**Background**

An integrator sets up small production cells for sign, gift and instrument-panel workshops. Each cell cuts and engraves one customer's flat blanks in wood, plastic or soft metal. It needs a desktop three-axis CNC router that it can fit out for each site. It supplies the guarding and the control box.

**Goals**
- Cutting area at least 260 x 470 mm, with 80 mm of height.
- Carry 15 kg of work, and take 100 N at the cutter in any direction.
- Cut outlines true to 0.2 mm, in steps of 0.05 mm or finer.
- Travel at 50 mm/s level and 25 mm/s vertically.
- A spindle motor rated at 530 W input, for 6 mm shanks. A cutter change needs two spanners at most.
- Nothing drops when the power fails.

**Constraints**
- 40 machines a year, at a works cost of 3,500 euro each without the control box.
- The integrator's jig boards are 360 x 750 mm, held by M6 nuts in 10 mm T-slots at 45 mm pitch. We supply the first board, for three blanks up to 291 x 155 x 15 mm.
- The control box has three two-phase stepper drives (36 V, 2.8 A), one 24 V limit input per axis and a switched 230 V outlet.
- The extractor has a 35 mm nozzle.
- Room: 750 mm wide, 1,150 mm deep and 750 mm high above the bench, everything included. The machine stands at the bench's left end, which is free to the floor.
- Two people carry it: 50 kg at most.
- Moving parts that pass the feet leave 25 mm for a finger (ISO 13854).
- Dusty indoor workshop, one shift a day.

We are a small machine builder. We have saws, lathes, mills, sheet-metal, welding, woodworking and printing equipment, and we can call on foundries, moulders, extruders, painters and dealers in drive parts.

## Design

**What the cut asks of the frame**

The governing load is 100 N at the cutter's tip, in any direction. The 150 N of work only rests on the bed. The 0.2 mm outline therefore sets the stiffness, and strength follows.

**1. The board stays still and a gantry moves.** A moving table needs its own length plus the stroke: 750 + 470 = 1,220 mm, against 1,150 mm of room. With a fixed bed the machine is about 1,000 mm deep, from the hose in front to the Y motor's end. The strokes come to 290 x 520 x 90 mm.

**2. One Y screw, under the bed.** A screw and motor on each side would drive the gantry more squarely, but need a fourth drive, and the control box has three.
- The uprights pass outside the base and are joined beneath it by a 440 x 80 x 15 mm cross plate, which the nut pulls.
- The screw's axis lies 14 mm under the bed. The 12 mm screw's nut has flats 12.5 mm from the axis, so it clears by 1.5 mm. The 28 mm body of a common 16 mm nut would touch.
- The price is bending. With 100 N upward at the middle of X, each end of the cross plate takes 50 N, 113 mm outside its carrier, and moves about 0.06 mm.

**3. Rails bedded along their length.** Free 20 mm shafts over the 720 mm base would each carry about 100 N of gantry and sag 100 x 720³ / (48 x 205,000 x 7,854) = 0.48 mm. Two 20 mm profile rails, 660 mm long, are screwed to the inner faces of the side members instead. Blocks 80 mm apart and 50 mm long use 520 + 80 + 50 = 650 mm of them. Six screws tie the bed to the same members, so work and rails give together.

**4. A beam that closes over its own rails.** Rails on the beam's front would collect chips and set the head 20 mm further forward. They go behind the 15 mm beam plate, with the X screw between them. Two shelves and a back cover make a box 144 mm high and 64 mm deep. The carriage reaches round the plate through two 10 mm slots, closed by brushes.

**5. A head that rises with its motor.** A fixed housing would need a slot in its front for the slide, facing the chips. Here the whole housing moves and its front plate stays closed. At the top of its stroke the motor stands 443 + 112 + 88 = 643 mm above the bench.
- At the bottom of the stroke the tip is 202 mm below the middle of the Z blocks. Over 70 mm of block spacing, 100 N fore or aft becomes 289 N. Shared by two rails, with the direct load added, that is about 170 N a block, small for a 15 mm guide.
- Free 12 mm shafts, 268 mm long, would bend 0.1 mm under 50 N each, before that lever multiplies it.

**6. One drive, used three times.** Each axis has the same stepper, coupling and bearing housing, and a 12 x 4 mm ball screw of its own length, so one drawing yields 120 housings a year.
- 50 mm/s is asked. The drives are rated at 60 mm/s level, which is 900 rpm, and 30 mm/s vertically.
- At 900 rpm the motor gives about 0.6 N m: 2π x 0.6 x 0.9 / 0.004 = 850 N. Slow, at 1.2 N m, it gives 1,700 N.
- Y needs about 190 N at its nut: 100 N of cutting, 40 N to speed up some 20 kg at 2 m/s², and 50 N allowed for drag. Speeding up the motor's own rotor and the screw takes about 0.2 N m besides. X moves less. Z adds about 62 N of head weight.
- A clamped angular-contact pair takes the thrust, so the coupling carries none. The far end floats in a 608 bearing.
- Unpowered, the head turns its screw with 62 x 0.004 / 2π = 0.04 N m, against about 0.1 N m of detent torque and drag. A brake is left out. Detent torque holds only a standing screw, though: if the power fails on the way down, drag alone has to stop the head. A friction ring on the Z screw must therefore always drag with 0.08 N m, twice the head's pull and well within the motor's 0.6 N m. Where it bears and what presses it have still to be worked out, and whether it keeps that drag as it wears must be tested.

**7. A trim router in a split clamp.** A 530 W trim router brings its own bearings, fan and ER11 collet, and costs far less than an industrial spindle with an inverter. An aluminium saddle sets its position, and two acetal jaws squeeze the 65 mm barrel. Disc springs put 470 N on each of two screws and follow the acetal as it warms and creeps.

The dust shoe hangs on magnets and two pins and pulls off by hand. That bares the 17 mm collet nut and the spindle's 12 mm flats. The cutter stands 22 mm below the shoe, so its whole 20 mm flute can cut.

**8. Dust and wires without a drag chain.**
- The 50 mm hose arches from the head to a reducer on the beam and takes up X and Z. A 38 mm tail, fixed at both ends to the gantry, leads to the extractor's socket. Its sag clears a 15 mm blank in a nest by about 4 mm.
- Six leads share a 17 mm conduit: two of 6 mm and four of 3 mm fill 85 of 227 mm², or 37%. Its loop hangs past the bench's free left end.
- The leads end in a closed box on the rear plate. The mains has its own latching inlet on top, so no mains wire enters the box.

**9. Plate and stock profile.** At 40 a year, patterns and moulds would weigh on every machine, and castings would still need milled seats. The frame is aluminium plate and catalogue profile; the same plates in steel would weigh 2.9 times as much. Dowels and diamond pins locate the main joints, which saves setting time. The spindle has no tilt adjustment in return.

**Making**
- Mill the plates that carry bearings, rails or pins, with paired rail seats in one set-up. Mask seats, threads and earth points before painting.
- Saw and drill the bed and side profiles.
- Laser-cut covers, carriage arms, bearing caps and shims.
- Mill the jaws and shoe from acetal, where a printed bore would need finishing anyway.
- Print the hose fittings and socket box in PA12, since their shapes are hollow and the numbers small.
- Rout the jig from melamine-faced MDF.
- Buy motors, screws, guides, bearings, switches, buffers, router and hoses.

**Assembly and service**
1. Join the side members to the front plate; add Y rails, carriers and screw.
2. Close the frame with the rear plate; fit motor and cross plate.
3. Fit bed, feet, jig and socket box.
4. Build beam, carriage, uprights and head on the bench. Here, and earlier at the cross plate, pick a shim of 0.2 to 0.8 mm under each nut bracket to bring the nut in line.
5. Add router, shoe and hoses; lower the gantry onto the cross plate's pins and screw it from below.
6. Lay the cables; test the earth bond and the limit switches.

A window in each bearing housing reaches the coupling's set screw, so a motor comes off without disturbing the bearings.

**Check against the brief**
- Cutting area: met, 260 x 470 mm asked. The switches trip about 2 mm before each buffer, which leaves 286 x 516 mm.
- Height: missed for tall work. The cutter travels 90 mm, but the tail hose hangs about 27 mm above the bed and sweeps over it with the gantry. Work 80 mm high on a nest's floor, 8 mm above the bed, reaches 88 mm, so reducer and outlet must move up until the hose hangs at 100 mm, 100 - 27 = 73 mm higher, and the thick hose's arch must be laid out again.
- 100 N and 0.2 mm outline: not shown. The tip's give sideways and fore and aft, with the carriage at the end of the beam, must be worked out before release; then to be tested.
- 15 kg of work: to be tested at the bed's middle, which has no support between the end plates because the nut runs there.
- Step: met, 4 / 200 = 0.02 mm against 0.05 mm.
- Speed: met by calculation, 60 and 30 mm/s against 50 and 25 mm/s.
- Spindle and cutter change: met, 530 W, 6 mm collet, two spanners.
- Power failure: missed on the way down, until the friction ring is worked out. At a standstill the head holds by calculation. Both are to be tested.
- Room: met, about 620 x 1,000 x 643 mm in 750 x 1,150 x 750 mm.
- Mass: 37.5 kg estimated. A tally by piece comes nearer 43 kg, still under 50; to be weighed.
- Finger gap at the feet: met by calculation, 28 mm behind and 27 mm in front. A run into either stop squeezes its pads and takes up to 1 mm of the gap there, which leaves 28 - 1 = 27 mm behind and 27 - 1 = 26 mm in front. The tabs that carry the feet are 30 mm wide for this reason: at 34 mm, only 24 mm would be left in front. The front tabs can slide in their slots, so the gap must be measured as the front feet are fitted. Other pinch points remain for the integrator's guard.
- Jig boards: 360 x 750 mm and M6 nuts at 45 mm pitch, met. Only the front nest, 292 x 156 mm, takes the largest blank; the others are 284 x 151 and 280 x 131 mm. The integrator must say whether all three blanks can be that large; if so, these two nests must grow.
- Control box and nozzle: met, with three 2.8 A motors, one limit loop an axis, one 230 V inlet, and a socket tapering from 35.4 to 34.2 mm.
- One shift a day in dust: to be tested. The trim router's brushes will wear; their life must be asked of its maker, and a change interval set.
- Cost: not costed; parts and shop hours must be added up against 3,500 euro before release. The shared drive, trim router, plate frame and pinned joints serve it.

Trade-offs: the steppers run without encoders, so a stall loses position. The tail hose's limit on tall work is no trade-off, and stays open until the hose is raised. The Y blocks stand close together for a load at one end of the beam.

**Sinking head, low hose**

The model that follows has neither the friction ring nor the raised hose yet. Both hold up its release: the ring protects hands, and the raised hose gives the height asked for.

design.py (build123d, millimetres) builds the pieces and their assembly, and ends with product, the parts list, where each made piece names the folder of its shop programs. Its other words: bodies: what moves as one, the first standing still; joins: how the copies of a body hold; joints: a tree, each at 0 in the pose drawn; after: joints that move first; stops: copies that meet at the end of a range; couples: gears, screws, belts and cables; cables: drawn only; order: each copy with the way it comes from, and how far; show: about six seconds of the product at work; slings: cloth or cord fast to two bodies; bends: pressed aside as the other moves; edge: stands at a table's edge; carries: the load of its use; yearly: how many are made in a year; spec: the ratings, loads, sizes and flows of such a product; drives: what moves each axis; tools: tool points with their payload; unit: two parts of one bought reducer or screw. Part 1 of 4:

FILE: design.py
"""Desktop CNC router: fixed T-slot bed, moving gantry, and a head that rises and falls with its motor and trim router."""
import math
from typing import NamedTuple

from build123d import *


UP, DOWN, LEFT, RIGHT, FORE, AFT = (0, 0, 1), (0, 0, -1), (-1, 0, 0), (1, 0, 0), (0, -1, 0), (0, 1, 0)
BOTH = (-1, 1)
ABOVE, BELOW = (Align.CENTER, Align.CENTER, Align.MIN), (Align.CENTER, Align.CENTER, Align.MAX)

# ---------------------------------------------------------------- standard sizes
PITCH = {3: 0.5, 4: 0.7, 5: 0.8, 6: 1, 8: 1.25}  # ISO 261 coarse
TAP_DRILL = {3: 2.5, 4: 3.3, 5: 4.2, 6: 5, 8: 6.8}
CLEARANCE = {3: 3.4, 4: 4.5, 5: 5.5, 6: 6.6, 8: 9}  # ISO 273 medium
COUNTERBORE = {3: 6, 4: 8, 5: 9.5, 6: 11, 8: 14}
HEAD_D = {3: 5.5, 4: 7, 5: 8.5, 6: 10, 8: 13}  # ISO 4762
KEY = {3: 2.5, 4: 3, 5: 4, 6: 5, 8: 6}
LEAD_IN, POCKET_LEAD_IN = 0.5, 0.3  # chamfers: on every seat, spigot and dowel hole, and on a pocket that takes a piece
SHAFT_PLAY = 0.02  # comes off spigots
RUBBER_GRIP = 0.03  # rubber bushes are squeezed by this share of their diameter
DOWEL_D, DOWEL_L = 5, 16  # ISO 2338
DIAMOND_LAND, DIAMOND_FLANK, DIAMOND_GRIP = 1, 30, 0.02  # the second pin of each pair is relieved, so that its hole may lie 0.04 nearer or further


class Guide(NamedTuple):
    """A profile rail with its short block; heights count from the rail's sole."""
    rail_w: float
    rail_h: float
    screw: int
    bolt_hole: float
    head: float
    sunk: float
    block_l: float
    steel_l: float
    block_w: float
    top: float
    gap: float
    holes: float
    thread_l: float


GUIDE_15, GUIDE_20 = Guide(15, 12.5, 4, 4.5, 7.5, 5.3, 40, 26, 34, 24, 4.5, 26, 6.5), Guide(20, 15.5, 5, 6, 9.5, 8.5, 50, 29, 42, 28, 6, 32, 7)  # EGR with EGH SA
RAIL_PITCH, RAIL_SEAT, SEAT_PLAY, DATUM_H = 60, 2, 0.5, 2  # the first rail of a pair, and its blocks, lie against a milled edge, and the second has play

# ---------------------------------------------------------------- base
BED_W, BED_L, BED_T, SLOT_PITCH = 360, 750, 22.5, 45
SLOT_NECK, SLOT_LIP, SLOT_W, SLOT_DEPTH = 10, 6, 20, 15.5  # the 10 mm T-slot of the 45 series
EDGE_NECK, EDGE_LIP, EDGE_W, EDGE_DEPTH = 9, 2.5, 15, 9
PLATE_T = 15  # end plates, uprights, cross plate, beam, and the head's top and bottom
END_Z, END_H = 15, 70
BED_Z = END_Z + END_H
BED_TOP = BED_Z + BED_T
WINDOW_W, WINDOW_H, WINDOW_R, WINDOW_WEB = 11, 25, 2.5, 6  # corner radius
WINDOW_X = [k * SLOT_PITCH for k in (-3, -1, 1, 3)]
SIDE, SIDE_L, SIDE_SLOT_DEPTH, SIDE_WALL = 45, BED_L - 2 * PLATE_T, 15.5, 2
SIDE_X, SIDE_Z, SIDE_IN = (BED_W - SIDE) / 2, BED_Z - SIDE / 2, BED_W / 2 - SIDE
SIDE_CELL = SIDE / 2 - SLOT_W / 2 - 2 * SIDE_WALL  # the hollow in each corner
DUCT_Z, DUCT_END, DUCT_HOLE = SIDE_WALL + SIDE_CELL / 2 - SIDE / 2, 30, 6  # one hollow is the duct of the front Y switch's lead
BED_TIE_Y = [BED_L * k / 4 for k in (1, 2, 3)]  # screws tie the bed to the side members, so that the work and the Y rails give together
CORNER, CORNER_T, CORNER_SCREW = 25, 5, 17
TAB_W, TAB_T, TAB_L, TAB_SCREW_Y = 30, 8, 58, 9
TAB_Z = BED_Z - SIDE - TAB_T
FOOT_X, FOOT_Y, FOOT_D, FOOT_H = 200, (48, BED_L - 17), 30, TAB_Z + TAB_T
TAB_SLOT_H, TAB_SLOT_X = TAB_T + 1, 136  # the rear tabs reach into the rear plate
T_NUT_L = 15

JIG_T, JIG_DEPTH, JIG_RELIEF = 18, 10, 3.5
JIG_POCKETS = [(292, 42, 198), (284, 212, 363), (280, 404, 535)]  # width, front edge, rear edge
JIG_NOTCH_W, JIG_NOTCHES = 74, [(22, 50), (355, 379)]
JIG_THUMB_D, JIG_THUMB_AT = 26, (144, 286)
JIG_SCREWS = [(s * 2.5 * SLOT_PITCH, y) for y in (18, BED_L - 18) for s in BOTH]
JIG_DATUM_D = 8

# ---------------------------------------------------------------- one drive, used on all three axes
# Lengths run along the screw from the motor's face. The Y screw lies 14 under the bed, which leaves room for a 12 mm screw only.
MOTOR, MOTOR_L, MOTOR_FLANGE, MOTOR_WAIST, MOTOR_GLAND, GLAND_L = 56.4, 112, 6, 38.4, 92, 20
MOTOR_HOLES, MOTOR_PILOT, MOTOR_SHAFT, MOTOR_SHAFT_L = 47.14, 38.1, 6.35, 21  # NEMA 23
SCREW_D, SCREW_LEAD, SCREW_END_D, SCREW_END, FLAT = 12, 4, 6, 23, 0.5
NUT_D, NUT_L, NUT_FLANGE_D, NUT_FLANGE_T, NUT_FLATS, NUT_PCD = 24, 28, 40, 6, 25, 32  # ball nut SFK1204
BEARING_BORE, BEARING_D, BEARING_W, BEARING_LIP = 8, 22, 7, 18  # 608 and 708A
COUPLING_D, COUPLING_L, COUPLING_AT, SET_SCREW_AT = 20, 26, 11, (16, 32)
LOCKNUT_L = 6.5
THRUST_W, THRUST_H, THRUST_L, SPIGOT_D, SPIGOT_L = 36, 27, 45, 26, 2
THRUST_WINDOW, THRUST_WINDOW_AT, THRUST_WINDOW_R = (18, 18), 17, 4.5  # reaches the coupling's set screw
CAP_NIP = 0.3  # the bearing pair stands out of its seat by more than its width can be under size, so the cap always clamps it
THRUST_FACE = THRUST_L - CAP_NIP
THRUST_END, SPIGOT_FIT = PLATE_T + THRUST_L, SPIGOT_D - 2 * SHAFT_PLAY
THRUST_SCREWS = [(a * 13.5, b * 9) for a in BOTH for b in BOTH]
COUPLING_BORE, CAP_T = 22, 3
THRUST_CAP_T = 5  # it bridges the nip and takes the screw's pull; its screws get threadlocker, and are tightened crosswise to 0.6 N m
FLOAT_BORE, FLOAT_PCD, FLOAT_CAP_D, FLOAT_CAP_FLAT, FLOAT_PLAY = 15, 34, 44, 13, 0.5
FLOAT_SCREWS = [(FLOAT_PCD / 2 * math.cos(math.radians(a)), FLOAT_PCD / 2 * math.sin(math.radians(a))) for a in (30, 150, 270)]
NUT_SCREWS = [(NUT_PCD / 2 * math.cos(math.radians(a)), NUT_PCD / 2 * math.sin(math.radians(a))) for a in (30, 150, 210, 330)]
BRACKET_T, BRACKET_TOP, BRACKET_GAP = 15, NUT_FLATS / 2, 12  # open on one side, so as to be no higher than the nut's flange
BRACKET_W, BRACKET_BASE, BRACKET_SCREW = 40, 32.5, 12
X_BRACKET_W, X_BRACKET_BASE, X_BRACKET_SCREW = 56, 15.5, 22
SHIM_T = 0.5  # under each nut bracket; it is picked from 0.2 to 0.8 at assembly, to bring the nut in line with its screw
SWITCH_L, SWITCH_W, SWITCH_T, SWITCH_SPOT = 30, 18, 10, 9  # flat inductive switch, of the flush kind since metal stands close round its face
SWITCH_SCREWS, SWITCH_SUNK = [(-6, 12), (6, 12)], 3.5  # from the middle of its sensing face
SWITCH_GAP = 3  # left when the axis meets its buffer
BUFFER_D, BUFFER_H, BUFFER_STUD = 20, 4, 7  # a hard pad on solid metal: it gives under 1 at the drive's peak thrust
LEAD_GROOVE_W, LEAD_GROOVE_DEPTH, GROOVE_COVER_W, GROOVE_COVER_T = 4, 3.5, 9, 0.3  # a switch's lead passes under moving parts in a covered groove

# ---------------------------------------------------------------- Y axis and gantry
# At either end of Y the cross plate stays at least 27 from the foot tabs, so that a finger has its 25 of ISO 13854 even when a buffer is squeezed.
Y_TRAVEL, X_STROKE, Z_TRAVEL = (-500, 20), 290, (-2, 88)  # from buffer to buffer
Y_SCREW_Z = BED_Z - 14
CROSS_Y, CROSS_W, CROSS_TOP = 630, 80, Y_SCREW_Z - BRACKET_BASE - SHIM_T
Y_RAIL_L, Y_BLOCK_Y = 660, 40  # on the inner faces of the side members
CARRIER_X, CARRIER_Y, CARRIER_H = SIDE_IN - GUIDE_20.top - PLATE_T / 2, (BED_L - sum(Y_TRAVEL)) / 2, 45  # each joins two Y blocks to the cross plate
CARRIER_L = SIDE_L - 2 * BUFFER_H - (Y_TRAVEL[1] - Y_TRAVEL[0])
CARRIER_NOSE, CARRIER_SLOPE, CARRIER_R = SWITCH_T + SWITCH_GAP - BUFFER_H, (18, 25), 6.5  # its noses meet the buffers, and the faces under them work the switches
CARRIER_LEDGE, CARRIER_SCREW_Y, CARRIER_WAIST = SIDE_Z - GUIDE_20.block_w / 2 - CROSS_TOP, (-15, 0, 15), (46, 22)
Y_BUFFER_Z, Y_SWITCH_Z = CROSS_TOP + CARRIER_H - BUFFER_D / 2, CROSS_TOP + 8
MOTOR_PLATE_W, MOTOR_PLATE_H = 76, 60
MOTOR_PLATE_SCREWS = [(s * 31, z) for s in BOTH for z in (-11, 7)]
NOTCH_W, NOTCH_DEPTH, NOTCH_R = THRUST_W + 6, 30, 5.5  # in the rear plate

GANTRY_W = 440
SPAN = GANTRY_W - 2 * PLATE_T
BEAM_Y, BEAM_Z, BEAM_H, BEAM_GAP, BEAM_DEPTH = 660, 308, 108, 10, 64
BEAM_BACK, X_SCREW_Y = BEAM_Y + PLATE_T, BEAM_Y + BEAM_DEPTH / 2
SHELF_T, COVER_T, COVER_INSET = 8, 1.5, 0.5  # the cover's edges lie back from the shelves', clear of the cables
SHELF_POCKET, SHELF_POCKET_DEPTH, LIGHT_R = (370, 36), 5, 7
SHELF_Z = BEAM_H / 2 + BEAM_GAP + SHELF_T / 2
UPRIGHT_TOP, UPRIGHT_REAR, SHOULDER_Z, HEEL_Z, SHOULDER_R = 383, BEAM_Y + BEAM_DEPTH + COVER_T, (104, 130), (55, 110), 12
UPRIGHT_SCREW_Y, UPRIGHT_DOWEL_Y = (-30, 0, 30), (-15, 15)
BEAM_SCREW_Z, BEAM_DOWEL_Z, SHELF_SCREW_Y, COVER_SCREW_X = 44, 32, 20, (-180, -80, 80, 180)
X_RAIL_L, RAIL_Z, X_BLOCK_X, BEAM_GROOVE_Z, BEAM_GROOVE_COVER_L = 400, 36, 36, -49, 390
X_SWITCH_AT, X_SWITCH_SUNK, X_SWITCH_POCKET = (19, -42), SWITCH_T + SWITCH_GAP - BUFFER_H, (46, 19)  # from the X screw
X_BUFFER_AT, X_LEAD_AT, LEAD_HOLE = (16, 42), (-9.5, -42), 9

# ---------------------------------------------------------------- carriage and head
HEAD_X, HEAD_W, HEAD_DEPTH, HEAD_TOP, HEAD_BOTTOM = 112, 112, 58, 443, 145
X_TRAVEL = (-X_STROKE / 2 - HEAD_X, X_STROKE / 2 - HEAD_X)
CARRIAGE_H, ARM_T, BACK_T, FRONT_T = BEAM_H + 2, 6, 20, 12  # the arms leave 3 in their slots for the bristles
CARRIAGE_FRONT, CARRIAGE_BACK = BEAM_Y - 2 - FRONT_T, BEAM_BACK - RAIL_SEAT + GUIDE_15.top
ARM_L = CARRIAGE_BACK + BACK_T - CARRIAGE_FRONT
ARM_FRONT_X, ARM_BACK_X = (-32, 0, 32), (-48, -16, 48)
CHANNEL_W, CHANNEL_DEPTH, POCKET_R = THRUST_W + 3, X_SCREW_Y + X_BRACKET_BASE + SHIM_T - CARRIAGE_BACK, 4.5
HEAD_Y, HEAD_FRONT_T, HEAD_SIDE_T = CARRIAGE_FRONT - 1 - HEAD_DEPTH, 12, 2
HEAD_IN_W, HEAD_IN_H = HEAD_W - 2 * HEAD_SIDE_T, HEAD_TOP - HEAD_BOTTOM - 2 * PLATE_T
Z_SCREW_Y, Z_NUT_Z = HEAD_Y + 30, BEAM_Z + 7
Z_RAIL_L, Z_RAIL_X, Z_BLOCK_Z = 220, 35, (-31, 39)  # on the inner face of the head's front
Z_RAIL_Y, Z_RAIL_Z = HEAD_Y + HEAD_FRONT_T - RAIL_SEAT, HEAD_BOTTOM + PLATE_T + Z_RAIL_L / 2
FRONT_W, LAND_H = HEAD_IN_W - 2, CARRIAGE_FRONT - Z_RAIL_Y - GUIDE_15.top + DATUM_H  # the carriage's front has a land for each Z block
SCREW_ROOM, NUT_ROOM = 32, (-16, 24)  # between the lands
Z_STOP_X, Z_STOP_Y, Z_SWITCH_X, Z_SPACER_H, STOP_POST_FLATS, STOP_STUD_L = 38, HEAD_Y + 47, -42, SWITCH_T + SWITCH_GAP - BUFFER_H, 19, 16
LAND_BOTTOM = HEAD_BOTTOM + PLATE_T + Z_SPACER_H + BUFFER_H + Z_TRAVEL[1] - BEAM_Z
STOP_POST_L = HEAD_TOP - PLATE_T - Z_SPACER_H - BUFFER_H + Z_TRAVEL[0] - BEAM_Z - CARRIAGE_H / 2
HEAD_SCREW_X, HEAD_DOWEL_X, REAR_SCREW_X, SIDE_SCREW_Y, SIDE_SCREW_Z = (-48, -12, 12, 48), 34, 14, (16, 48), (240, 385)
HEAD_GROOVE_X, HEAD_GROOVE_Z, HEAD_GROOVE_COVER_L = -7.5, (180, 378), 170
FACE_SCREW, HEAD_LEAD_AT, HEAD_LEAD_HOLE = (-42, 422), (-33, -15.5), 6  # the lower Z switch's lead is clipped behind the face, and loops out beside the motor

ROUTER_D, BARREL_L, ROUTER_H, GUARD_AT, GUARD_L, BRUSH_Z = 65, 72, 78, (-9, 20), 68, 28
SPINDLE_D, SPINDLE_END, SPINDLE_FLATS, SPINDLE_FLATS_Z = 14, -BARREL_L - 27, 12, (10, 18)  # a 12 spanner holds it
COLLET_R, COLLET_TAPER, COLLET_L, COLLET_NOSE, COLLET_GRIP = 5.5, 8, 18, 7, 0.04  # ER11, ISO 15488
COLLET_GROOVE, COLLET_NUT_L, COLLET_NUT_THREAD, COLLET_NUT_LIP = (4.75, -4, -2), 13.5, (-1.5, 6), 5.3  # the nut's lip draws the collet out
CUTTER_D, CUTTER_L, CUTTER_FLUTE, CUTTER_TIP = 6, 50, 20, 112  # it stands 22 below the shoe, so that the whole flute can cut
CLAMP_R, CLAMP_H, CLAMP_TOP, SLIT, SADDLE_DEPTH = 52, 60, 242, 2, 57
CLAMP_Z, ROUTER_Y = CLAMP_TOP - CLAMP_H / 2, HEAD_Y - SADDLE_DEPTH
SADDLE_PLAY = 0.1  # the saddle can't spring open, so its seat is wider than the router, which bears at the back of it
PINCH_Y, PINCH_Z, PINCH_SEAT, PINCH_BORE = -40, 16, 27, 11
WASHER_T, DISC_STACK = 0.8, 2.7  # four disc springs, 3.4 free, hold each pinch screw at 470 N and follow the acetal as it warms and creeps
JAW_SCREW, SADDLE_SCREW, SADDLE_DOWEL_Z = (42, 12), (16, 18), 22
SHOE_W, SHOE_H, SHOE_FRONT, SHOE_REAR, SHOE_R, SHOE_ROOF = 120, 48, 56, 48, 10, 8
MAGNET_D, MAGNET_H, FRONT_MAGNET, REAR_MAGNET, SHOE_PIN = 8, 4, (39, -17), (42, 37), (24, 37)  # the shoe pulls off by hand
SHOE_PIN_GRIP = 0.02  # the shoe's pins hang free under the saddle, so their holes are reamed under size
MAGNET_FIT = 0.2  # magnets are sold to +-0.1: their seats are so much tighter in acetal, and so much wider for epoxy in the saddle
CHAMBER_W, CHAMBER_FRONT, CHAMBER_REAR, CHAMBER_R = 104, 42, 26, 9
PORT_W, PORT_H, PORT_X, PORT_Z, PORT_DEPTH = 60, 41, -20, -23, 20
PORT, PORT_L, PORT_FLOOR = Vector(HEAD_X + PORT_X, ROUTER_Y - SHOE_FRONT, CLAMP_TOP - CLAMP_H + PORT_Z), SHOE_FRONT - CHAMBER_FRONT, SHOE_H + PORT_Z - PORT_H / 2
SLEEVE_WALL, SLEEVE_BOSS, SLEEVE_SCREW_X, SLEEVE_SUNK = 1.6, 7, 6, 2.6

# ---------------------------------------------------------------- hoses
# The thick hose takes up the travel of X and Z, between its tie on the head and the reducer on the gantry. The tail has both ends on the gantry, and keeps its sag.
HOSE_BORE, HOSE_RIB, HOSE_PITCH, HOSE_WALL, HOSE_NECK = 50, 8, 18, 1.2, 50
TAIL_BORE, TAIL_RIB, TAIL_PITCH = 38, 2.8, 11
CUFF_L, CUFF_GRIP, BAND_W = 25, 0.15, 9  # the wire is cut back at each end, and the cuff is stretched by so much a side
CLIP_TAB, TIE_W, TIE_POST_L, TIE_SLOPE = 8, 4.8, 20, 25  # from a clip's ring to its screw; the hose's tie and its post
TIE_R = HOSE_BORE / 2 + HOSE_WALL
TIE = Plane((HEAD_X + HEAD_W / 2 + TIE_POST_L, HEAD_Y + SIDE_SCREW_Y[0], HEAD_TOP - PLATE_T / 2), Vector(FORE).rotate(Axis.X, TIE_SLOPE), RIGHT)
HOSE_RISE = [(107, 438, 167), (145, 414, 174), (187, 421, 197), (207, 447, 240), (210, 480, 293), (210, 532, 351)]
HOSE_ARCH = [(222, 699, 428), (208, 776, 417), (161, 805, 388), (115, 789, 351)]  # it swings out behind the beam, with slack for the top of Z at both ends of X
TAIL_WAY = [(-5, 760, 186), (-62, 753, 164), (-122, 750, 158), (-172, 756, 168), (-199, 766, 197)]  # it clears a blank of 18 in a nest
FITTING_WALL, FITTING_FOOT_T, FITTING_FOOT_W = 2.5, 5, 15
REDUCER_AT, REDUCER_LEAN, REDUCER_CONE = Vector(40, UPRIGHT_REAR + 40, 225), 30, 30  # at the tip of its small spigot
OUTLET_AT, OUTLET_L, OUTLET_SCREW_Z = Vector(-205, UPRIGHT_REAR + 45, 232), 88, (212, 340)
NOZZLE_D, NOZZLE_L = (35.4, 34.2), 45  # the tapered socket for a vacuum cleaner's 35 mm nozzle

# ---------------------------------------------------------------- socket box on the rear plate
BOX_X, BOX_Z, BOX_W, BOX_H, BOX_R, BOX_WALL, BOX_FLOOR, PANEL_T = -113, 50, 130, 64, 5, 3, 2, 1.5
BOX_POSTS = [(a * 55, b * 22) for a in BOTH for b in BOTH]
BOX_LEAD_AT, PANEL_EARTH_AT, BOX_ENTRY, LOCK_WASHER_T = (-7, 0), (-48, 0), 30, 0.5
EARTH_NUT_H, EARTH_TAGS = 3.2, 1.6  # one nut fixes the earth stud, and a second clamps the ring tags on the first
BASE_EARTH_Z, GANTRY_EARTH_Z = 52, 192
BOARD_W, BOARD_H, BOARD_T, BOARD_HOLE, BOARD_LEAD_HOLE = 118, 52, 1.6, 3.2, 12
SHORT_POST, LONG_POST, POST_STUDS = 8, 40, (8, 6)
GASKET_W, GASKET_T, GASKET_SQUEEZE = 4, 3, 1
PANEL_Z = BOX_FLOOR + SHORT_POST + BOARD_T + LONG_POST
BOX_DEPTH = PANEL_Z - GASKET_T + GASKET_SQUEEZE
SOCKET_D, MOTOR_SOCKETS, LIMIT_SOCKET, GLAND_AT = 16, [(k * 23, -7) for k in range(-1, 2)], (46, -7), (3, 17)  # GX16
SOCKETS = [*MOTOR_SOCKETS, LIMIT_SOCKET]
LIGHT_PIPE_D, LIGHT_PIPE_L = 4, 38
INLET_AT, INLET_BODY, INLET_EARS, INLET_FLANGE_T, INLET_GLAND = (-35, 30), (40, 22, 26), 30, 3, 22  # on top of the box, so that no mains wire enters it
HEADER_AT = {"X": (-36, 14), "Y": (6, 14), "Z": (-36, -14)}  # each axis has two headers, and no two on the board take the same plug
HEADER_STEP, OUT_HEADER_AT = 14, (30, -14)
LAMP_AT = {axis: (x + HEADER_STEP + 10, y + math.copysign(7, y)) for axis, (x, y) in HEADER_AT.items()}
CONDUIT_D, CONDUIT_CLIP = 21.2, (700, 222)  # nominal width 17
BUNDLE_D, HEAD_BUNDLE_D, CORD_BUNDLE_D, LEAD_D, CORD_CLIP_Z = 13, 5.5, 9.5, 3, 170
BUNDLE_SLOPE = 45  # the first clip holds the head's leads up, clear of the beam's rear edge

# Each drive's frame: z along the screw away from the motor, y toward the side that has the least room.
Y_WAY, X_WAY, Z_WAY = Plane((0, 0, 0), RIGHT, FORE), Plane((0, 0, 0), UP, RIGHT), Plane((0, 0, 0), RIGHT, DOWN)
Y_MOTOR, X_MOTOR, Z_MOTOR = Vector(0, BED_L + PLATE_T, Y_SCREW_Z), Vector(-GANTRY_W / 2, X_SCREW_Y, BEAM_Z), Vector(HEAD_X, Z_SCREW_Y, HEAD_TOP)
Y_SPAN, X_SPAN, Z_SPAN = BED_L, GANTRY_W - PLATE_T, HEAD_IN_H + PLATE_T  # from the motor's face to the floating bearing


# ================================================================ holes
class Holes(NamedTuple):
    """A pattern of like holes: kind is drill, tap, ream or bore. head without sunk is a countersink."""
    kind: str
    d: float
    depth: float
    into: tuple
    at: list
    through: bool = False
    head: float = 0
    sunk: float = 0

    @property
    def pilot(self):
        """Diameter and depth of the drill that goes before a tap or reamer."""
        if self.kind == "tap":
            return TAP_DRILL[self.d], self.depth + (0 if self.through else round(2 * PITCH[self.d], 1))
        return round(self.d - 0.2, 1), self.depth + (0 if self.through else 0.6)


def tapped(size, depth, into, at, through=False):
    return Holes("tap", size, depth, into, at, through)


def drilled(d, depth, into, at):
    return Holes("drill", d, depth, into, at, True)


def cleared(size, depth, into, at, sunk=0):
    return Holes("drill", CLEARANCE[size], depth, into, at, True, COUNTERBORE[size] if sunk else 0, sunk)


def countersunk(size, depth, into, at):
    return Holes("drill", CLEARANCE[size], depth, into, at, True, round(2.24 * size, 2))


def dowelled(into, at, depth=DOWEL_L / 2):
    return Holes("ream", DOWEL_D, depth, into, at)


def bored(d, depth, into, at, through=False):
    return Holes("bore", d, depth, into, at, through)


def mouths(holes, down=0):
    """A place at each hole of a pattern, with z pointing out of it."""
    return [Plane(Vector(p) + Vector(holes.into) * down, z_dir=-Vector(holes.into)).location for p in holes.at]


def cut_holes(table):
    """Cuts a table of hole patterns into the part that is being built."""
    for holes in table.values():
        with Locations(*mouths(holes)):
            Cylinder(holes.d / 2, holes.depth, align=BELOW, mode=Mode.SUBTRACT)
            if holes.kind in ("tap", "ream") and not holes.through:
                Cylinder(holes.pilot[0] / 2, holes.pilot[1], align=BELOW, mode=Mode.SUBTRACT)
            if holes.kind in ("ream", "bore"):
                Cone(holes.d / 2, holes.d / 2 + LEAD_IN, LEAD_IN, align=BELOW, mode=Mode.SUBTRACT)
            if holes.sunk:
                Cylinder(holes.head / 2, holes.sunk, align=BELOW, mode=Mode.SUBTRACT)
            elif holes.head:
                Cone(holes.d / 2, holes.head / 2, (holes.head - holes.d) / 2, align=BELOW, mode=Mode.SUBTRACT)


def cut_pocket(sketch, depth, into):
    """Cuts a pocket with a lead-in into the part that is being built."""
    mouth = sketch.face()
    extrude(mouth, depth, dir=into, mode=Mode.SUBTRACT)
    rim = Face(mouth.outer_wire().offset_2d(POCKET_LEAD_IN))
    loft([rim, Pos(Vector(into) * POCKET_LEAD_IN) * mouth], ruled=True, mode=Mode.SUBTRACT)


def seats(place, holes, lift=0):
    """Where the screws of a pattern bear, with the piece at its place."""
    return [place * at for at in mouths(holes, holes.sunk - lift)]


def on_axis(way, s, points=((0, 0),)):
    return [tuple(way.from_local_coords((x, y, s))) for x, y in points]


def motor_end(way, s):
    """Holes of a plate that has a motor on its face at s, and a thrust housing on its other face."""
    inward, outward = tuple(way.z_dir), tuple(-way.z_dir)
    return {
        "coupling hole": drilled(COUPLING_BORE, PLATE_T, inward, on_axis(way, s)),
        "motor pilot": bored(MOTOR_PILOT + 0.1, 2, inward, on_axis(way, s)),  # NEMA 23
        "motor screws": tapped(4, PLATE_T, inward, on_axis(way, s, [(a * MOTOR_HOLES / 2, b * MOTOR_HOLES / 2) for a in BOTH for b in BOTH]), True),
        "housing screws": cleared(4, PLATE_T, inward, on_axis(way, s, THRUST_SCREWS), 7),
        "housing seat": bored(SPIGOT_D, SPIGOT_L + 0.5, outward, on_axis(way, s + PLATE_T)),
    }


def buffer_holes(into, at):
    return tapped(6, BUFFER_STUD + 2, into, at)


def switch_holes(place):
    """For a limit switch that stands at place."""
    return tapped(3, 7, tuple(-Plane(place).z_dir), on_axis(Plane(place), 0, SWITCH_SCREWS))


def rail_screws(length):
    """Their places along a rail, from its middle."""
    count = round(length / RAIL_PITCH)
    return [(k - (count - 1) / 2) * RAIL_PITCH for k in range(count)]


def rail_seats(half_pitch, length):
    """Two grooves along x; the rail at +y lies against the inner edge of its own."""
    with BuildSketch() as grooves:
        with Locations((0, half_pitch + SEAT_PLAY), (0, -half_pitch)):
            RectangleRounded(length + 20, GUIDE_15.rail_w + 2 * SEAT_PLAY, 5.5)
    return grooves.sketch


def facing(at, z, x):
    return Plane(at, x, z).location


def float_end(way):
    """Holes of a plate that carries a screw's floating bearing."""
    onward = tuple(way.z_dir)
    return {
        "end hole": drilled(FLOAT_BORE, PLATE_T, onward, on_axis(way, 0)),
        "bearing seat": bored(BEARING_D, BEARING_W + FLOAT_PLAY, onward, on_axis(way, 0)),  # 608
        "cap screws": tapped(3, PLATE_T, onward, on_axis(way, 0, FLOAT_SCREWS), True),
    }


# ================================================================ base
def table_slot():
    """A T-slot of the bed, open at the origin, reaching toward -y."""
    with BuildSketch() as slot:
        with BuildLine():
            Polyline((SLOT_W / 2, -SLOT_LIP - 1.5), (SLOT_W / 2, -SLOT_LIP), (SLOT_NECK / 2, -SLOT_LIP), (SLOT_NECK / 2, 0), (-SLOT_NECK / 2, 0),
                     (-SLOT_NECK / 2, -SLOT_LIP), (-SLOT_W / 2, -SLOT_LIP), (-SLOT_W / 2, -SLOT_LIP - 1.5))
            ThreePointArc((-SLOT_W / 2, -SLOT_LIP - 1.5), (0, -SLOT_DEPTH), (SLOT_W / 2, -SLOT_LIP - 1.5))
        make_face()
    return slot.sketch


def edge_slot():
    with BuildSketch() as slot:
        with Locations((0, -(EDGE_LIP + EDGE_DEPTH) / 2)):
            RectangleRounded(EDGE_W, EDGE_DEPTH - EDGE_LIP, 2.5)
        Rectangle(EDGE_NECK, 2 * EDGE_LIP)
    return slot.sketch


def bed_section():
    with BuildSketch() as section:
        RectangleRounded(BED_W / 2, BED_T, 1)
        with Locations((0, BED_T / 2)), GridLocations(SLOT_PITCH, 0, 4, 1):
            add(table_slot(), mode=Mode.SUBTRACT)
        with Locations((0, -BED_T / 2)), GridLocations(SLOT_PITCH, 0, 3, 1):
            add(table_slot(), rotation=180, mode=Mode.SUBTRACT)
        with PolarLocations(BED_W / 4, 2):
            add(edge_slot(), rotation=-90, mode=Mode.SUBTRACT)
    return section.sketch


BED_HOLES = {"tie screws": countersunk(4, BED_T - SLOT_DEPTH, DOWN, [(BED_W / 4 - SIDE_X, y, BED_T / 2 - SLOT_DEPTH) for y in BED_TIE_Y])}  # in the floor of the outer slot


def make_bed_profile():
    with BuildPart() as bed:
        extrude(Plane.XZ * bed_section(), -BED_L)
        cut_holes(BED_HOLES)
        rim = BED_HOLES["tie screws"].head / 2
        with Locations(*mouths(BED_HOLES["tie screws"])):  # the countersink runs out in the slot's round floor
            Cone(rim, rim + LEAD_IN, LEAD_IN, align=ABOVE, mode=Mode.SUBTRACT)
            with Locations((0, 0, LEAD_IN)):
                Cylinder(rim + LEAD_IN, SLOT_LIP, align=ABOVE, mode=Mode.SUBTRACT)
    return bed.part


def side_section():
    """45 x 45 profile with four 10 mm slots."""
    lip, floor = SIDE / 2 - SLOT_LIP, SIDE / 2 - SIDE_SLOT_DEPTH
    skin, web, hook = SIDE / 2 - SIDE_WALL, 1.5, SLOT_NECK / 2 + SIDE_WALL
    half = [(floor, floor - web), (SLOT_W / 2 + web, SLOT_W / 2), (skin, SLOT_W / 2), (skin, hook), (lip, hook), (lip, SLOT_NECK / 2), (SIDE / 2, SLOT_NECK / 2)]
    with BuildSketch() as section:
        RectangleRounded(SIDE, SIDE, 3)
        with PolarLocations(0, 4):
            Polygon(*[(x, -y) for x, y in half], *half[::-1], align=None, mode=Mode.SUBTRACT)
        with GridLocations(2 * skin - SIDE_CELL, 2 * skin - SIDE_CELL, 2, 2):
            RectangleRounded(SIDE_CELL, SIDE_CELL, 1, mode=Mode.SUBTRACT)
        Circle(TAP_DRILL[8] / 2, mode=Mode.SUBTRACT)
    return section.sketch


SIDE_HOLES = {
    "end screw": tapped(8, 22, FORE, [(0, SIDE_L, 0)]),
    "duct holes": drilled(DUCT_HOLE, SIDE_WALL, LEFT, [(SIDE / 2, y, DUCT_Z) for y in (DUCT_END, SIDE_L - DUCT_END)]),
}


def make_side_member():
    with BuildPart() as side:
        extrude(Plane.XZ * side_section(), -SIDE_L)
        cut_holes(SIDE_HOLES)
    return side.part


CORNER_HOLES = {
    "plate screw": cleared(6, CORNER_T, FORE, [(CORNER_SCREW, CORNER_T, 0)]),
    "slot screw": cleared(6, CORNER_T, LEFT, [(CORNER_T, CORNER_SCREW, 0)]),
}


def make_corner_bracket():
    with BuildPart() as corner:
        with BuildSketch():
            Rectangle(CORNER, CORNER_T, align=Align.MIN)
            Rectangle(CORNER_T, CORNER, align=Align.MIN)
        extrude(amount=CORNER / 2, both=True)
        cut_holes(CORNER_HOLES)
    return corner.part


END_TOP, END_BOTTOM = BED_Z - Y_SCREW_Z, END_Z - Y_SCREW_Z  # the end plates' origin is on the Y screw


def end_windows():
    """For the heads of the screws that hold the bed down."""
    with BuildSketch(Plane.XZ) as windows:
        with Locations(*[(x, END_TOP - WINDOW_WEB - WINDOW_H / 2) for x in WINDOW_X]):
            RectangleRounded(WINDOW_W, WINDOW_H, WINDOW_R)
    return windows.sketch


def end_notch():
    """Lets the Y screw's thrust housing through the rear plate."""
    with BuildSketch(Plane.XZ) as notch:
        with Locations((0, END_TOP - NOTCH_DEPTH)):
            RectangleRounded(NOTCH_W, NOTCH_DEPTH + 2 * NOTCH_R, NOTCH_R, align=(Align.CENTER, Align.MIN))
    return notch.sketch


def tab_slots():
    with BuildSketch(Plane.XZ) as slots:
        with Locations(*[(s * (TAB_SLOT_X + TAB_L / 2), FOOT_H - TAB_SLOT_H / 2 - Y_SCREW_Z) for s in BOTH]):
            SlotOverall(TAB_L, TAB_SLOT_H)
    return slots.sketch


def end_outline():
    with BuildSketch(Plane.XZ) as outline:
        with Locations((0, (END_TOP + END_BOTTOM) / 2)):
            RectangleRounded(BED_W, END_H, 1)
    return outline.sketch


def end_plate(way, holes, *openings):
    with BuildPart() as plate:
        extrude(end_outline(), PLATE_T, dir=way)
        for opening in openings:
            extrude(opening, PLATE_T, dir=way, mode=Mode.SUBTRACT)
        cut_holes(holes)
    return plate.part


def bed_screw_holes(y):
    return {
        "bed screws": cleared(6, WINDOW_WEB, DOWN, [(x, y, END_TOP) for x in WINDOW_X]),
        "key holes": Holes("drill", HEAD_D[6] + 0.4, END_H - WINDOW_WEB, UP, [(x, y, END_BOTTOM) for x in WINDOW_X]),
    }


def y_switch(inward):
    """Its place on an end plate, with the lead downward."""
    return facing((-CARRIER_X, 0, Y_SWITCH_Z - Y_SCREW_Z), inward, (inward[1], 0, 0))


def y_stop_holes(inward):
    return {"buffers": buffer_holes(tuple(-Vector(inward)), [(s * CARRIER_X, 0, Y_BUFFER_Z - Y_SCREW_Z) for s in BOTH]), "switch screws": switch_holes(y_switch(inward))}


FRONT_PLATE_HOLES = {
    **float_end(Y_WAY), **bed_screw_holes(-PLATE_T / 2), **y_stop_holes(AFT),
    "corner screws": tapped(6, 10.5, FORE, [(s * (SIDE_IN - CORNER_SCREW), 0, SIDE_Z - Y_SCREW_Z) for s in BOTH]),
}


def make_front_plate():
    return end_plate(FORE, FRONT_PLATE_HOLES, end_windows())


REAR_TAB_SCREWS = [(s * SIDE_X, FOOT_Y[1] + TAB_SCREW_Y - PLATE_T - SIDE_L) for s in BOTH]
REAR_PLATE_HOLES = {
    **bed_screw_holes(PLATE_T / 2), **y_stop_holes(FORE),
    "tab key holes": Holes("drill", HEAD_D[6] + 0.4, TAB_Z - END_Z, UP, [(x, y, END_BOTTOM) for x, y in REAR_TAB_SCREWS]),
    "tab screws": tapped(6, 10, UP, [(x, y, FOOT_H - Y_SCREW_Z) for x, y in REAR_TAB_SCREWS]),
    "earth screw": tapped(4, 9, RIGHT, [(-BED_W / 2, PLATE_T / 2, BASE_EARTH_Z - Y_SCREW_Z)]),
    "side screws": cleared(8, PLATE_T, FORE, [(s * SIDE_X, PLATE_T, SIDE_Z - Y_SCREW_Z) for s in BOTH], 8.5),
    "motor plate screws": tapped(5, PLATE_T, FORE, [(x, PLATE_T, z) for x, z in MOTOR_PLATE_SCREWS], True),
    "box posts": tapped(3, 8, FORE, [(BOX_X + x, PLATE_T, BOX_Z + z - Y_SCREW_Z) for x, z in BOX_POSTS]),
    "lead hole": drilled(LEAD_HOLE, PLATE_T, FORE, [(BOX_X + BOX_LEAD_AT[0], PLATE_T, BOX_Z + BOX_LEAD_AT[1] - Y_SCREW_Z)]),
}


def make_rear_plate():
    return end_plate(AFT, REAR_PLATE_HOLES, end_windows(), end_notch(), tab_slots())


MOTOR_PLATE_HOLES = {**motor_end(Y_WAY, 0), "fixing screws": cleared(5, PLATE_T, FORE, [(x, 0, z) for x, z in MOTOR_PLATE_SCREWS], 5.5)}


def make_motor_plate():
    with BuildPart() as plate:
        with BuildSketch(Plane.XZ):
            RectangleRounded(MOTOR_PLATE_W, MOTOR_PLATE_H, 4)
        extrude(amount=PLATE_T)
        cut_holes(MOTOR_PLATE_HOLES)
    return plate.part


TAB_HOLES = {
    "foot": tapped(8, TAB_T, UP, [(0, 0, 0)], True),
    "slot screws": cleared(6, TAB_T, UP, [(FOOT_X - SIDE_X, s * TAB_SCREW_Y, 0) for s in BOTH]),
}


def make_foot_tab():
    with BuildPart() as tab:
        with BuildSketch() as outline:
            Circle(TAB_W / 2)
            Rectangle(TAB_L, TAB_W, align=(Align.MIN, Align.CENTER))
            fillet(outline.vertices().group_by(Axis.X)[-1], 4)
        extrude(amount=TAB_T)
        cut_holes(TAB_HOLES)
    return tab.part


def jig_nests():
    """Each takes a flat blank."""
    with BuildSketch() as nests:
        for width, front, rear in JIG_POCKETS:
            with Locations((0, (front + rear) / 2)):
                Rectangle(width, rear - front)
    return nests.sketch


def jig_notches():
    """To lift the blanks by."""
    with BuildSketch() as notches:
        for front, rear in JIG_NOTCHES:
            with Locations((0, (front + rear) / 2)):
                RectangleRounded(JIG_NOTCH_W, rear - front, JIG_RELIEF)
        with Locations(JIG_THUMB_AT):
            Circle(JIG_THUMB_D / 2)
    return notches.sketch


def jig_pockets():
    """The nests with their notches, and with corners that are relieved for square blanks."""
    with BuildSketch() as pockets:
        add(jig_nests())
        add(jig_notches())
        for width, front, rear in JIG_POCKETS:
            with Locations((0, (front + rear) / 2)), GridLocations(width - 2, rear - front - 2, 2, 2):
                Circle(JIG_RELIEF)
    return pockets.sketch


JIG_HOLES = {
    "slot screws": Holes("drill", CLEARANCE[6], JIG_T, DOWN, [(x, y, JIG_T) for x, y in JIG_SCREWS], True, 12, 8),
    "datum": drilled(JIG_DATUM_D, JIG_T - JIG_DEPTH, DOWN, [(HEAD_X, ROUTER_Y, JIG_T - JIG_DEPTH)]),
}


def make_jig():
    with BuildPart() as jig:
        Box(BED_W, BED_L, JIG_T, align=(Align.CENTER, Align.MIN, Align.MIN))
        extrude(Plane.XY.offset(JIG_T) * jig_pockets(), -JIG_DEPTH, mode=Mode.SUBTRACT)
        cut_holes(JIG_HOLES)
    return jig.part


# ================================================================ drive pieces
THRUST_HOLES = {
    "coupling room": Holes("drill", COUPLING_BORE, THRUST_L + SPIGOT_L - 2 * BEARING_W - 2, UP, [(0, 0, -SPIGOT_L)]),
    "plate screws": tapped(4, 10, UP, [(x, y, 0) for x, y in THRUST_SCREWS]),
    "lip": drilled(BEARING_LIP, 2 * BEARING_W + 2 - CAP_NIP, DOWN, [(0, 0, THRUST_FACE)]),
    "bearing seat": bored(BEARING_D, 2 * BEARING_W - CAP_NIP, DOWN, [(0, 0, THRUST_FACE)]),  # two 708A
    "cap screws": tapped(3, 8, DOWN, [(x, y, THRUST_FACE) for x, y in THRUST_SCREWS]),
}


def thrust_window():
    with BuildSketch(Plane.XZ) as window:
        with Locations((0, THRUST_WINDOW_AT)):
            RectangleRounded(*THRUST_WINDOW, THRUST_WINDOW_R)
    return window.sketch


def make_thrust_housing():
    with BuildPart() as housing:
        Box(THRUST_W, THRUST_H, THRUST_FACE, align=ABOVE)
        Cylinder(SPIGOT_FIT / 2, SPIGOT_L, align=BELOW)
        chamfer(housing.edges().group_by(Axis.Z)[0], LEAD_IN)
        extrude(thrust_window(), THRUST_H / 2, both=True, mode=Mode.SUBTRACT)
        cut_holes(THRUST_HOLES)
    return housing.part


THRUST_CAP_HOLES = {"screws": countersunk(3, THRUST_CAP_T, DOWN, [(x, y, THRUST_CAP_T) for x, y in THRUST_SCREWS])}


def make_thrust_cap():
    with BuildPart() as cap:
        with BuildSketch():
            RectangleRounded(THRUST_W, THRUST_H, 1)
            Circle(BEARING_LIP / 2, mode=Mode.SUBTRACT)
        extrude(amount=THRUST_CAP_T)
        cut_holes(THRUST_CAP_HOLES)
    return cap.part


FLOAT_CAP_HOLES = {"screws": countersunk(3, CAP_T, DOWN, [(x, y, CAP_T) for x, y in FLOAT_SCREWS])}


def make_float_cap():
    with BuildPart() as cap:
        with BuildSketch():
            Circle(FLOAT_CAP_D / 2)
            with Locations((0, FLOAT_CAP_FLAT)):
                Rectangle(FLOAT_CAP_D, FLOAT_CAP_D, align=(Align.CENTER, Align.MIN), mode=Mode.SUBTRACT)
            Circle(BEARING_LIP / 2, mode=Mode.SUBTRACT)
        extrude(amount=CAP_T)
        cut_holes(FLOAT_CAP_HOLES)
    return cap.part


def bracket_holes(base, screw):
    return {
        "nut seat": bored(NUT_D, BRACKET_T, UP, [(0, 0, 0)], True),  # SFK1204
        "nut screws": tapped(3, 8, UP, [(x, y, 0) for x, y in NUT_SCREWS]),
        "base screws": tapped(5, 12, AFT, [(s * screw, -base, BRACKET_T / 2) for s in BOTH]),
    }


BRACKET_HOLES, X_BRACKET_HOLES = bracket_holes(BRACKET_BASE, BRACKET_SCREW), bracket_holes(X_BRACKET_BASE, X_BRACKET_SCREW)


def bracket_outline(width, base):
    with BuildSketch() as outline:
        with Locations((0, (BRACKET_TOP - base) / 2)):
            RectangleRounded(width, BRACKET_TOP + base, 1)
    return outline.sketch


def bracket_gap():
    with BuildSketch() as gap:
        with Locations((0, BRACKET_TOP)):
            Rectangle(BRACKET_GAP, NUT_D)
    return gap.sketch


def bracket(width, base, holes):
    with BuildPart() as block:
        extrude(bracket_outline(width, base), BRACKET_T)
        extrude(bracket_gap(), BRACKET_T, mode=Mode.SUBTRACT)
        cut_holes(holes)
    return block.part


def make_nut_bracket():
    return bracket(BRACKET_W, BRACKET_BASE, BRACKET_HOLES)


def make_x_nut_bracket():
    return bracket(X_BRACKET_W, X_BRACKET_BASE, X_BRACKET_HOLES)


def shim(width, screw):
    with BuildPart() as leaf:
        with BuildSketch():
            RectangleRounded(width, BRACKET_T, 1)
            with GridLocations(2 * screw, 0, 2, 1):
                Circle(CLEARANCE[5] / 2, mode=Mode.SUBTRACT)
        extrude(amount=SHIM_T)
    return leaf.part


def make_nut_shim():
    return shim(BRACKET_W, BRACKET_SCREW)


def make_x_nut_shim():
    return shim(X_BRACKET_W, X_BRACKET_SCREW)


SPACER_HOLES = {"stud": cleared(6, Z_SPACER_H, DOWN, [(0, 0, Z_SPACER_H)])}


def make_buffer_spacer():
    with BuildPart() as spacer:
        Cylinder(BUFFER_D / 2, Z_SPACER_H, align=ABOVE)
        cut_holes(SPACER_HOLES)
    return spacer.part


STOP_POST_HOLES = {"stud": tapped(6, STOP_STUD_L / 2 + 2, UP, [(0, 0, 0)])}


def hexagon(flats, z=0):
    with BuildSketch(Plane.XY.offset(z)) as shape:
        RegularPolygon(flats / 2, 6, major_radius=False)
    return shape.sketch


def make_stop_post():
    """Two stand on the carriage: one meets the upper Z buffer, and the other works the switch beside it."""
    with BuildPart() as post:
        extrude(hexagon(STOP_POST_FLATS), STOP_POST_L)
        cut_holes(STOP_POST_HOLES)
    return post.part


# ================================================================ gantry
UPRIGHT_X = (GANTRY_W - PLATE_T) / 2
CROSS_HOLES = {
    "upright screws": cleared(6, PLATE_T, UP, [(s * UPRIGHT_X, y, -PLATE_T) for s in BOTH for y in UPRIGHT_SCREW_Y], 6.5),
    "carrier screws": cleared(6, PLATE_T, UP, [(s * CARRIER_X, CARRIER_Y - CROSS_Y + y, -PLATE_T) for s in BOTH for y in CARRIER_SCREW_Y], 6.5),
    "bracket screws": cleared(5, PLATE_T, UP, [(s * BRACKET_SCREW, 0, -PLATE_T) for s in BOTH], 5.5),
    "dowels": dowelled(DOWN, [(s * UPRIGHT_X, y, 0) for s in BOTH for y in UPRIGHT_DOWEL_Y]),
}


def make_cross_plate():
    with BuildPart() as plate:
        with BuildSketch():
            RectangleRounded(GANTRY_W, CROSS_W, 1)
        extrude(amount=-PLATE_T)
        cut_holes(CROSS_HOLES)
    return plate.part


CARRIER_HOLES = {
    "block screws": cleared(5, PLATE_T, LEFT, [(PLATE_T / 2, a * Y_BLOCK_Y, SIDE_Z - CROSS_TOP + b * GUIDE_20.holes / 2) for a in BOTH for b in BOTH]),
    "sole screws": tapped(6, 13.5, UP, [(0, y, 0) for y in CARRIER_SCREW_Y]),
}


def carrier_outline():
    nose, face, (waist, dip) = CARRIER_L / 2, CARRIER_L / 2 - CARRIER_NOSE, CARRIER_WAIST
    half = [(face, 0), (face, CARRIER_SLOPE[0]), (nose, CARRIER_SLOPE[1]), (nose, CARRIER_H), (waist / 2, CARRIER_H), (waist / 2, CARRIER_H - dip)]
    with BuildSketch(Plane.YZ) as outline:
        Polygon(*half, *[(-y, z) for y, z in half[::-1]], align=None)
        fillet([v for v in outline.vertices() if round(v.Y, 3) in (CARRIER_SLOPE[0], CARRIER_H - dip)], CARRIER_R)
    return outline.sketch


def carrier_seat():
    """Takes the two blocks, which lie against the ledge that it leaves."""
    with BuildSketch(Plane.YZ.offset(-PLATE_T / 2 - DATUM_H)) as seat:
        with Locations((0, CARRIER_LEDGE)):
            Rectangle(CARRIER_L + 20, CARRIER_H + 6, align=(Align.CENTER, Align.MIN))
    return seat.sketch


def make_y_carrier():
    with BuildPart() as carrier:
        extrude(Pos(PLATE_T / 2, 0, 0) * carrier_outline(), PLATE_T + DATUM_H, dir=LEFT)
        extrude(carrier_seat(), DATUM_H, dir=RIGHT, mode=Mode.SUBTRACT)
        cut_holes(CARRIER_HOLES)
    return carrier.part


def upright_outline():
    """Seen from the right, about the X screw."""
    toe, heel = CROSS_Y - CROSS_W / 2, CROSS_Y + CROSS_W / 2
    corners = [(toe, CROSS_TOP), (heel, CROSS_TOP), (heel, HEEL_Z[0]), (UPRIGHT_REAR, HEEL_Z[1]), (UPRIGHT_REAR, UPRIGHT_TOP), (BEAM_Y, UPRIGHT_TOP),
               (BEAM_Y, SHOULDER_Z[1]), (toe, SHOULDER_Z[0])]
    with BuildSketch() as outline:
        Polygon(*[(y - X_SCREW_Y, z - BEAM_Z) for y, z in corners], align=None)
        fillet(outline.vertices().sort_by(Axis.Y)[2:6], SHOULDER_R)
        fillet(outline.vertices().group_by(Axis.Y)[-1], 2)
    return outline.sketch

def switch_pocket():
    """For an X limit switch and the turn of its lead."""
    with BuildSketch(Plane.YZ) as pocket:
        with Locations((X_SWITCH_AT[0] + SWITCH_SPOT + 0.5 - X_SWITCH_POCKET[0] / 2, X_SWITCH_AT[1])):
            RectangleRounded(*X_SWITCH_POCKET, 3.5)
    return pocket.sketch


def upright_holes(s):
    """s is -1 on the left and 1 on the right; the inner face is at x = 0."""
    inward, outward, beam = (-s, 0, 0), (s, 0, 0), BEAM_Y + PLATE_T / 2 - X_SCREW_Y
    sole = lambda ys: [(s * PLATE_T / 2, CROSS_Y + y - X_SCREW_Y, CROSS_TOP - BEAM_Z) for y in ys]
    return {
        "beam screws": cleared(6, PLATE_T, inward, [(s * PLATE_T, beam, k * BEAM_SCREW_Z) for k in BOTH], 6.5),
        "shelf screws": cleared(4, PLATE_T, inward, [(s * PLATE_T, a * SHELF_SCREW_Y, b * SHELF_Z) for a in BOTH for b in BOTH], 7),
        "beam dowels": dowelled(outward, [(0, beam, k * BEAM_DOWEL_Z) for k in BOTH], DOWEL_L / 2 + 1),
        "buffer": buffer_holes(outward, [(0, *X_BUFFER_AT)]),
        "switch screws": tapped(3, PLATE_T - X_SWITCH_SUNK, outward, [(s * X_SWITCH_SUNK, X_SWITCH_AT[0] - y, X_SWITCH_AT[1] + x) for x, y in SWITCH_SCREWS], True),
        "sole screws": tapped(6, 18.5, UP, sole(UPRIGHT_SCREW_Y)),
        "sole dowels": dowelled(UP, sole(UPRIGHT_DOWEL_Y), DOWEL_L / 2 + 1),
    }


def rear_edge(*heights):
    return [(-PLATE_T / 2, UPRIGHT_REAR - X_SCREW_Y, z - BEAM_Z) for z in heights]


LEFT_UPRIGHT_HOLES = {
    **motor_end(X_WAY, -PLATE_T), **upright_holes(-1),
    "lead hole": drilled(LEAD_HOLE, PLATE_T, RIGHT, [(-PLATE_T, *X_LEAD_AT)]),
    "clip screw": tapped(4, 9, RIGHT, [(-PLATE_T, CONDUIT_CLIP[0] + CONDUIT_D / 2 + CLIP_TAB - X_SCREW_Y, CONDUIT_CLIP[1] - BEAM_Z)]),
    "outlet screws": tapped(4, 9, FORE, rear_edge(*OUTLET_SCREW_Z)),
    "cord and earth screws": tapped(4, 9, FORE, rear_edge(CORD_CLIP_Z, GANTRY_EARTH_Z)),
}
RIGHT_UPRIGHT_HOLES = {**float_end(X_WAY), **upright_holes(1)}


def upright(s, holes):
    with BuildPart() as plate:
        extrude(Plane.YZ * upright_outline(), PLATE_T, dir=(s, 0, 0))
        cut_pocket(switch_pocket(), X_SWITCH_SUNK, (s, 0, 0))
        cut_holes(holes)
    return plate.part


def make_left_upright():
    return upright(-1, LEFT_UPRIGHT_HOLES)


def make_right_upright():
    return upright(1, RIGHT_UPRIGHT_HOLES)


BEAM_HOLES = {
    "rail screws": tapped(4, PLATE_T - RAIL_SEAT, FORE, [(x, -RAIL_SEAT, s * RAIL_Z) for s in BOTH for x in rail_screws(X_RAIL_L)], True),
    **{f"{end} screws": tapped(6, 18.5, (-s, 0, 0), [(s * SPAN / 2, -PLATE_T / 2, k * BEAM_SCREW_Z) for k in BOTH]) for end, s in (("left", -1), ("right", 1))},
    **{f"{end} dowels": dowelled((-s, 0, 0), [(s * SPAN / 2, -PLATE_T / 2, k * BEAM_DOWEL_Z) for k in BOTH]) for end, s in (("left", -1), ("right", 1))},
}


def beam_groove():
    """For the right X switch's lead."""
    with BuildSketch(Plane.XZ) as groove:
        with Locations((0, BEAM_GROOVE_Z)):
            Rectangle(SPAN + 10, LEAD_GROOVE_W)
    return groove.sketch


def beam_seats():
    return Plane.XZ * rail_seats(RAIL_Z, SPAN)


def make_beam_plate():
    with BuildPart() as beam:
        Box(SPAN, PLATE_T, BEAM_H, align=(Align.CENTER, Align.MAX, Align.CENTER))
        extrude(beam_seats(), RAIL_SEAT, dir=FORE, mode=Mode.SUBTRACT)
        extrude(beam_groove(), LEAD_GROOVE_DEPTH, mode=Mode.SUBTRACT)
        cut_holes(BEAM_HOLES)
    return beam.part


SHELF_HOLES = {
    "cover screws": tapped(4, 9, FORE, [(x, BEAM_DEPTH / 2, 0) for x in COVER_SCREW_X]),
    **{f"{end} screws": tapped(4, 10, (-s, 0, 0), [(s * SPAN / 2, k * SHELF_SCREW_Y, 0) for k in BOTH]) for end, s in (("left", -1), ("right", 1))},
}


def shelf_pocket():
    """In the inner face, to lighten the gantry."""
    with BuildSketch(Plane.XY.offset(SHELF_T / 2)) as pocket:
        RectangleRounded(*SHELF_POCKET, LIGHT_R)
    return pocket.sketch


def make_beam_shelf():
    with BuildPart() as shelf:
        Box(SPAN, BEAM_DEPTH, SHELF_T)
        extrude(shelf_pocket(), -SHELF_POCKET_DEPTH, mode=Mode.SUBTRACT)
        cut_holes(SHELF_HOLES)
    return shelf.part


COVER_HOLES = {"screws": cleared(4, COVER_T, DOWN, [(x, s * SHELF_Z, COVER_T) for s in BOTH for x in COVER_SCREW_X])}


def make_beam_cover():
    with BuildPart() as cover:
        with BuildSketch():
            RectangleRounded(SPAN - 2 * COVER_INSET, 2 * SHELF_Z + SHELF_T - 2 * COVER_INSET, 2)
        extrude(amount=COVER_T)
        cut_holes(COVER_HOLES)
    return cover.part


# ================================================================ carriage: a frame round the beam plate
def arm_screw_holes(xs, y):
    return {f"{edge} screws": tapped(4, 10, (0, 0, -s), [(s * x, y, s * CARRIAGE_H / 2) for x in xs]) for edge, s in (("bottom", -1), ("top", 1))}


BACK_HOLES = {
    "block screws": cleared(4, BACK_T, FORE, [(a * X_BLOCK_X, BACK_T, b * RAIL_Z + c * GUIDE_15.holes / 2) for a in BOTH for b in BOTH for c in BOTH], 9),
    "bracket screws": cleared(5, BACK_T - CHANNEL_DEPTH, FORE, [(BRACKET_T / 2, BACK_T, s * X_BRACKET_SCREW) for s in BOTH], 5.5),
    **arm_screw_holes(ARM_BACK_X, BACK_T / 2),
}


def back_channel():
    """Clears the thrust housing at the left end of the stroke."""
    with BuildSketch(Plane.XZ) as channel:
        Rectangle(HEAD_W + 20, CHANNEL_W)
    return channel.sketch


def back_pocket():
    """Takes the nut bracket and the nut's flange."""
    with BuildSketch(Plane.XZ) as pocket:
        with Locations(((BRACKET_T - NUT_FLANGE_T) / 2, 0)):
            RectangleRounded(BRACKET_T + NUT_FLANGE_T + 4, X_BRACKET_W + 6, POCKET_R)
    return pocket.sketch


def back_seat():
    """Takes the four X blocks, and leaves a lip that lies on the upper two."""
    with BuildSketch(Plane.XZ) as seat:
        with Locations((0, RAIL_Z + GUIDE_15.block_w / 2)):
            Rectangle(HEAD_W + 20, CARRIAGE_H + 8, align=(Align.CENTER, Align.MAX))
    return seat.sketch


def make_carriage_back():
    with BuildPart() as back:
        with Locations((0, -DATUM_H, 0)):
            Box(HEAD_W, BACK_T + DATUM_H, CARRIAGE_H, align=(Align.CENTER, Align.MIN, Align.CENTER))
        extrude(back_seat(), DATUM_H, mode=Mode.SUBTRACT)
        extrude(back_channel(), -CHANNEL_DEPTH, mode=Mode.SUBTRACT)
        extrude(back_pocket(), -CHANNEL_DEPTH, mode=Mode.SUBTRACT)
        cut_holes(BACK_HOLES)
    return back.part


Z_BRACKET_Z, Z_BRACKET_SUNK = Z_NUT_Z - BRACKET_T / 2 - BEAM_Z, Z_SCREW_Y + BRACKET_BASE + SHIM_T - CARRIAGE_FRONT
CARRIAGE_FRONT_HOLES = {
    "block screws": cleared(4, FRONT_T + LAND_H - DATUM_H, FORE, [(a * Z_RAIL_X + b * GUIDE_15.holes / 2, FRONT_T, z) for a in BOTH for b in BOTH for z in Z_BLOCK_Z], 7),
    "post studs": tapped(6, STOP_STUD_L / 2 + 1.5, DOWN, [(s * Z_STOP_X, Z_STOP_Y - CARRIAGE_FRONT, CARRIAGE_H / 2) for s in BOTH]),
    "bracket screws": cleared(5, FRONT_T - Z_BRACKET_SUNK, FORE, [(s * BRACKET_SCREW, FRONT_T, Z_BRACKET_Z) for s in BOTH], 5),
    **arm_screw_holes(ARM_FRONT_X, FRONT_T / 2),
}


def bracket_pocket():
    with BuildSketch(Plane.XZ) as pocket:
        with Locations((0, Z_BRACKET_Z)):
            RectangleRounded(BRACKET_W + 10, BRACKET_T + 0.5, POCKET_R)
    return pocket.sketch


def front_channels():
    """They part the four lands: one for the Z screw, and one each for its nut and for the lower stop."""
    with BuildSketch(Plane.XZ) as upright:
        Rectangle(SCREW_ROOM, CARRIAGE_H + 24)
    with BuildSketch(Plane.XZ) as level:
        for low, high in (NUT_ROOM, (LAND_BOTTOM - 20, LAND_BOTTOM)):
            with Locations((0, (low + high) / 2)):
                Rectangle(FRONT_W + 24, high - low)
    return upright.sketch, level.sketch


def front_seats():
    """For the Z blocks; the right ones lie against the edge that is left beside the screw's channel."""
    with BuildSketch(Plane.XZ.offset(LAND_H)) as lands:
        with Locations((Z_RAIL_X + SEAT_PLAY + 4, 0), (-Z_RAIL_X - 4, 0)):
            Rectangle(GUIDE_15.block_w + 2 * SEAT_PLAY + 8, CARRIAGE_H + 20)
    return lands.sketch
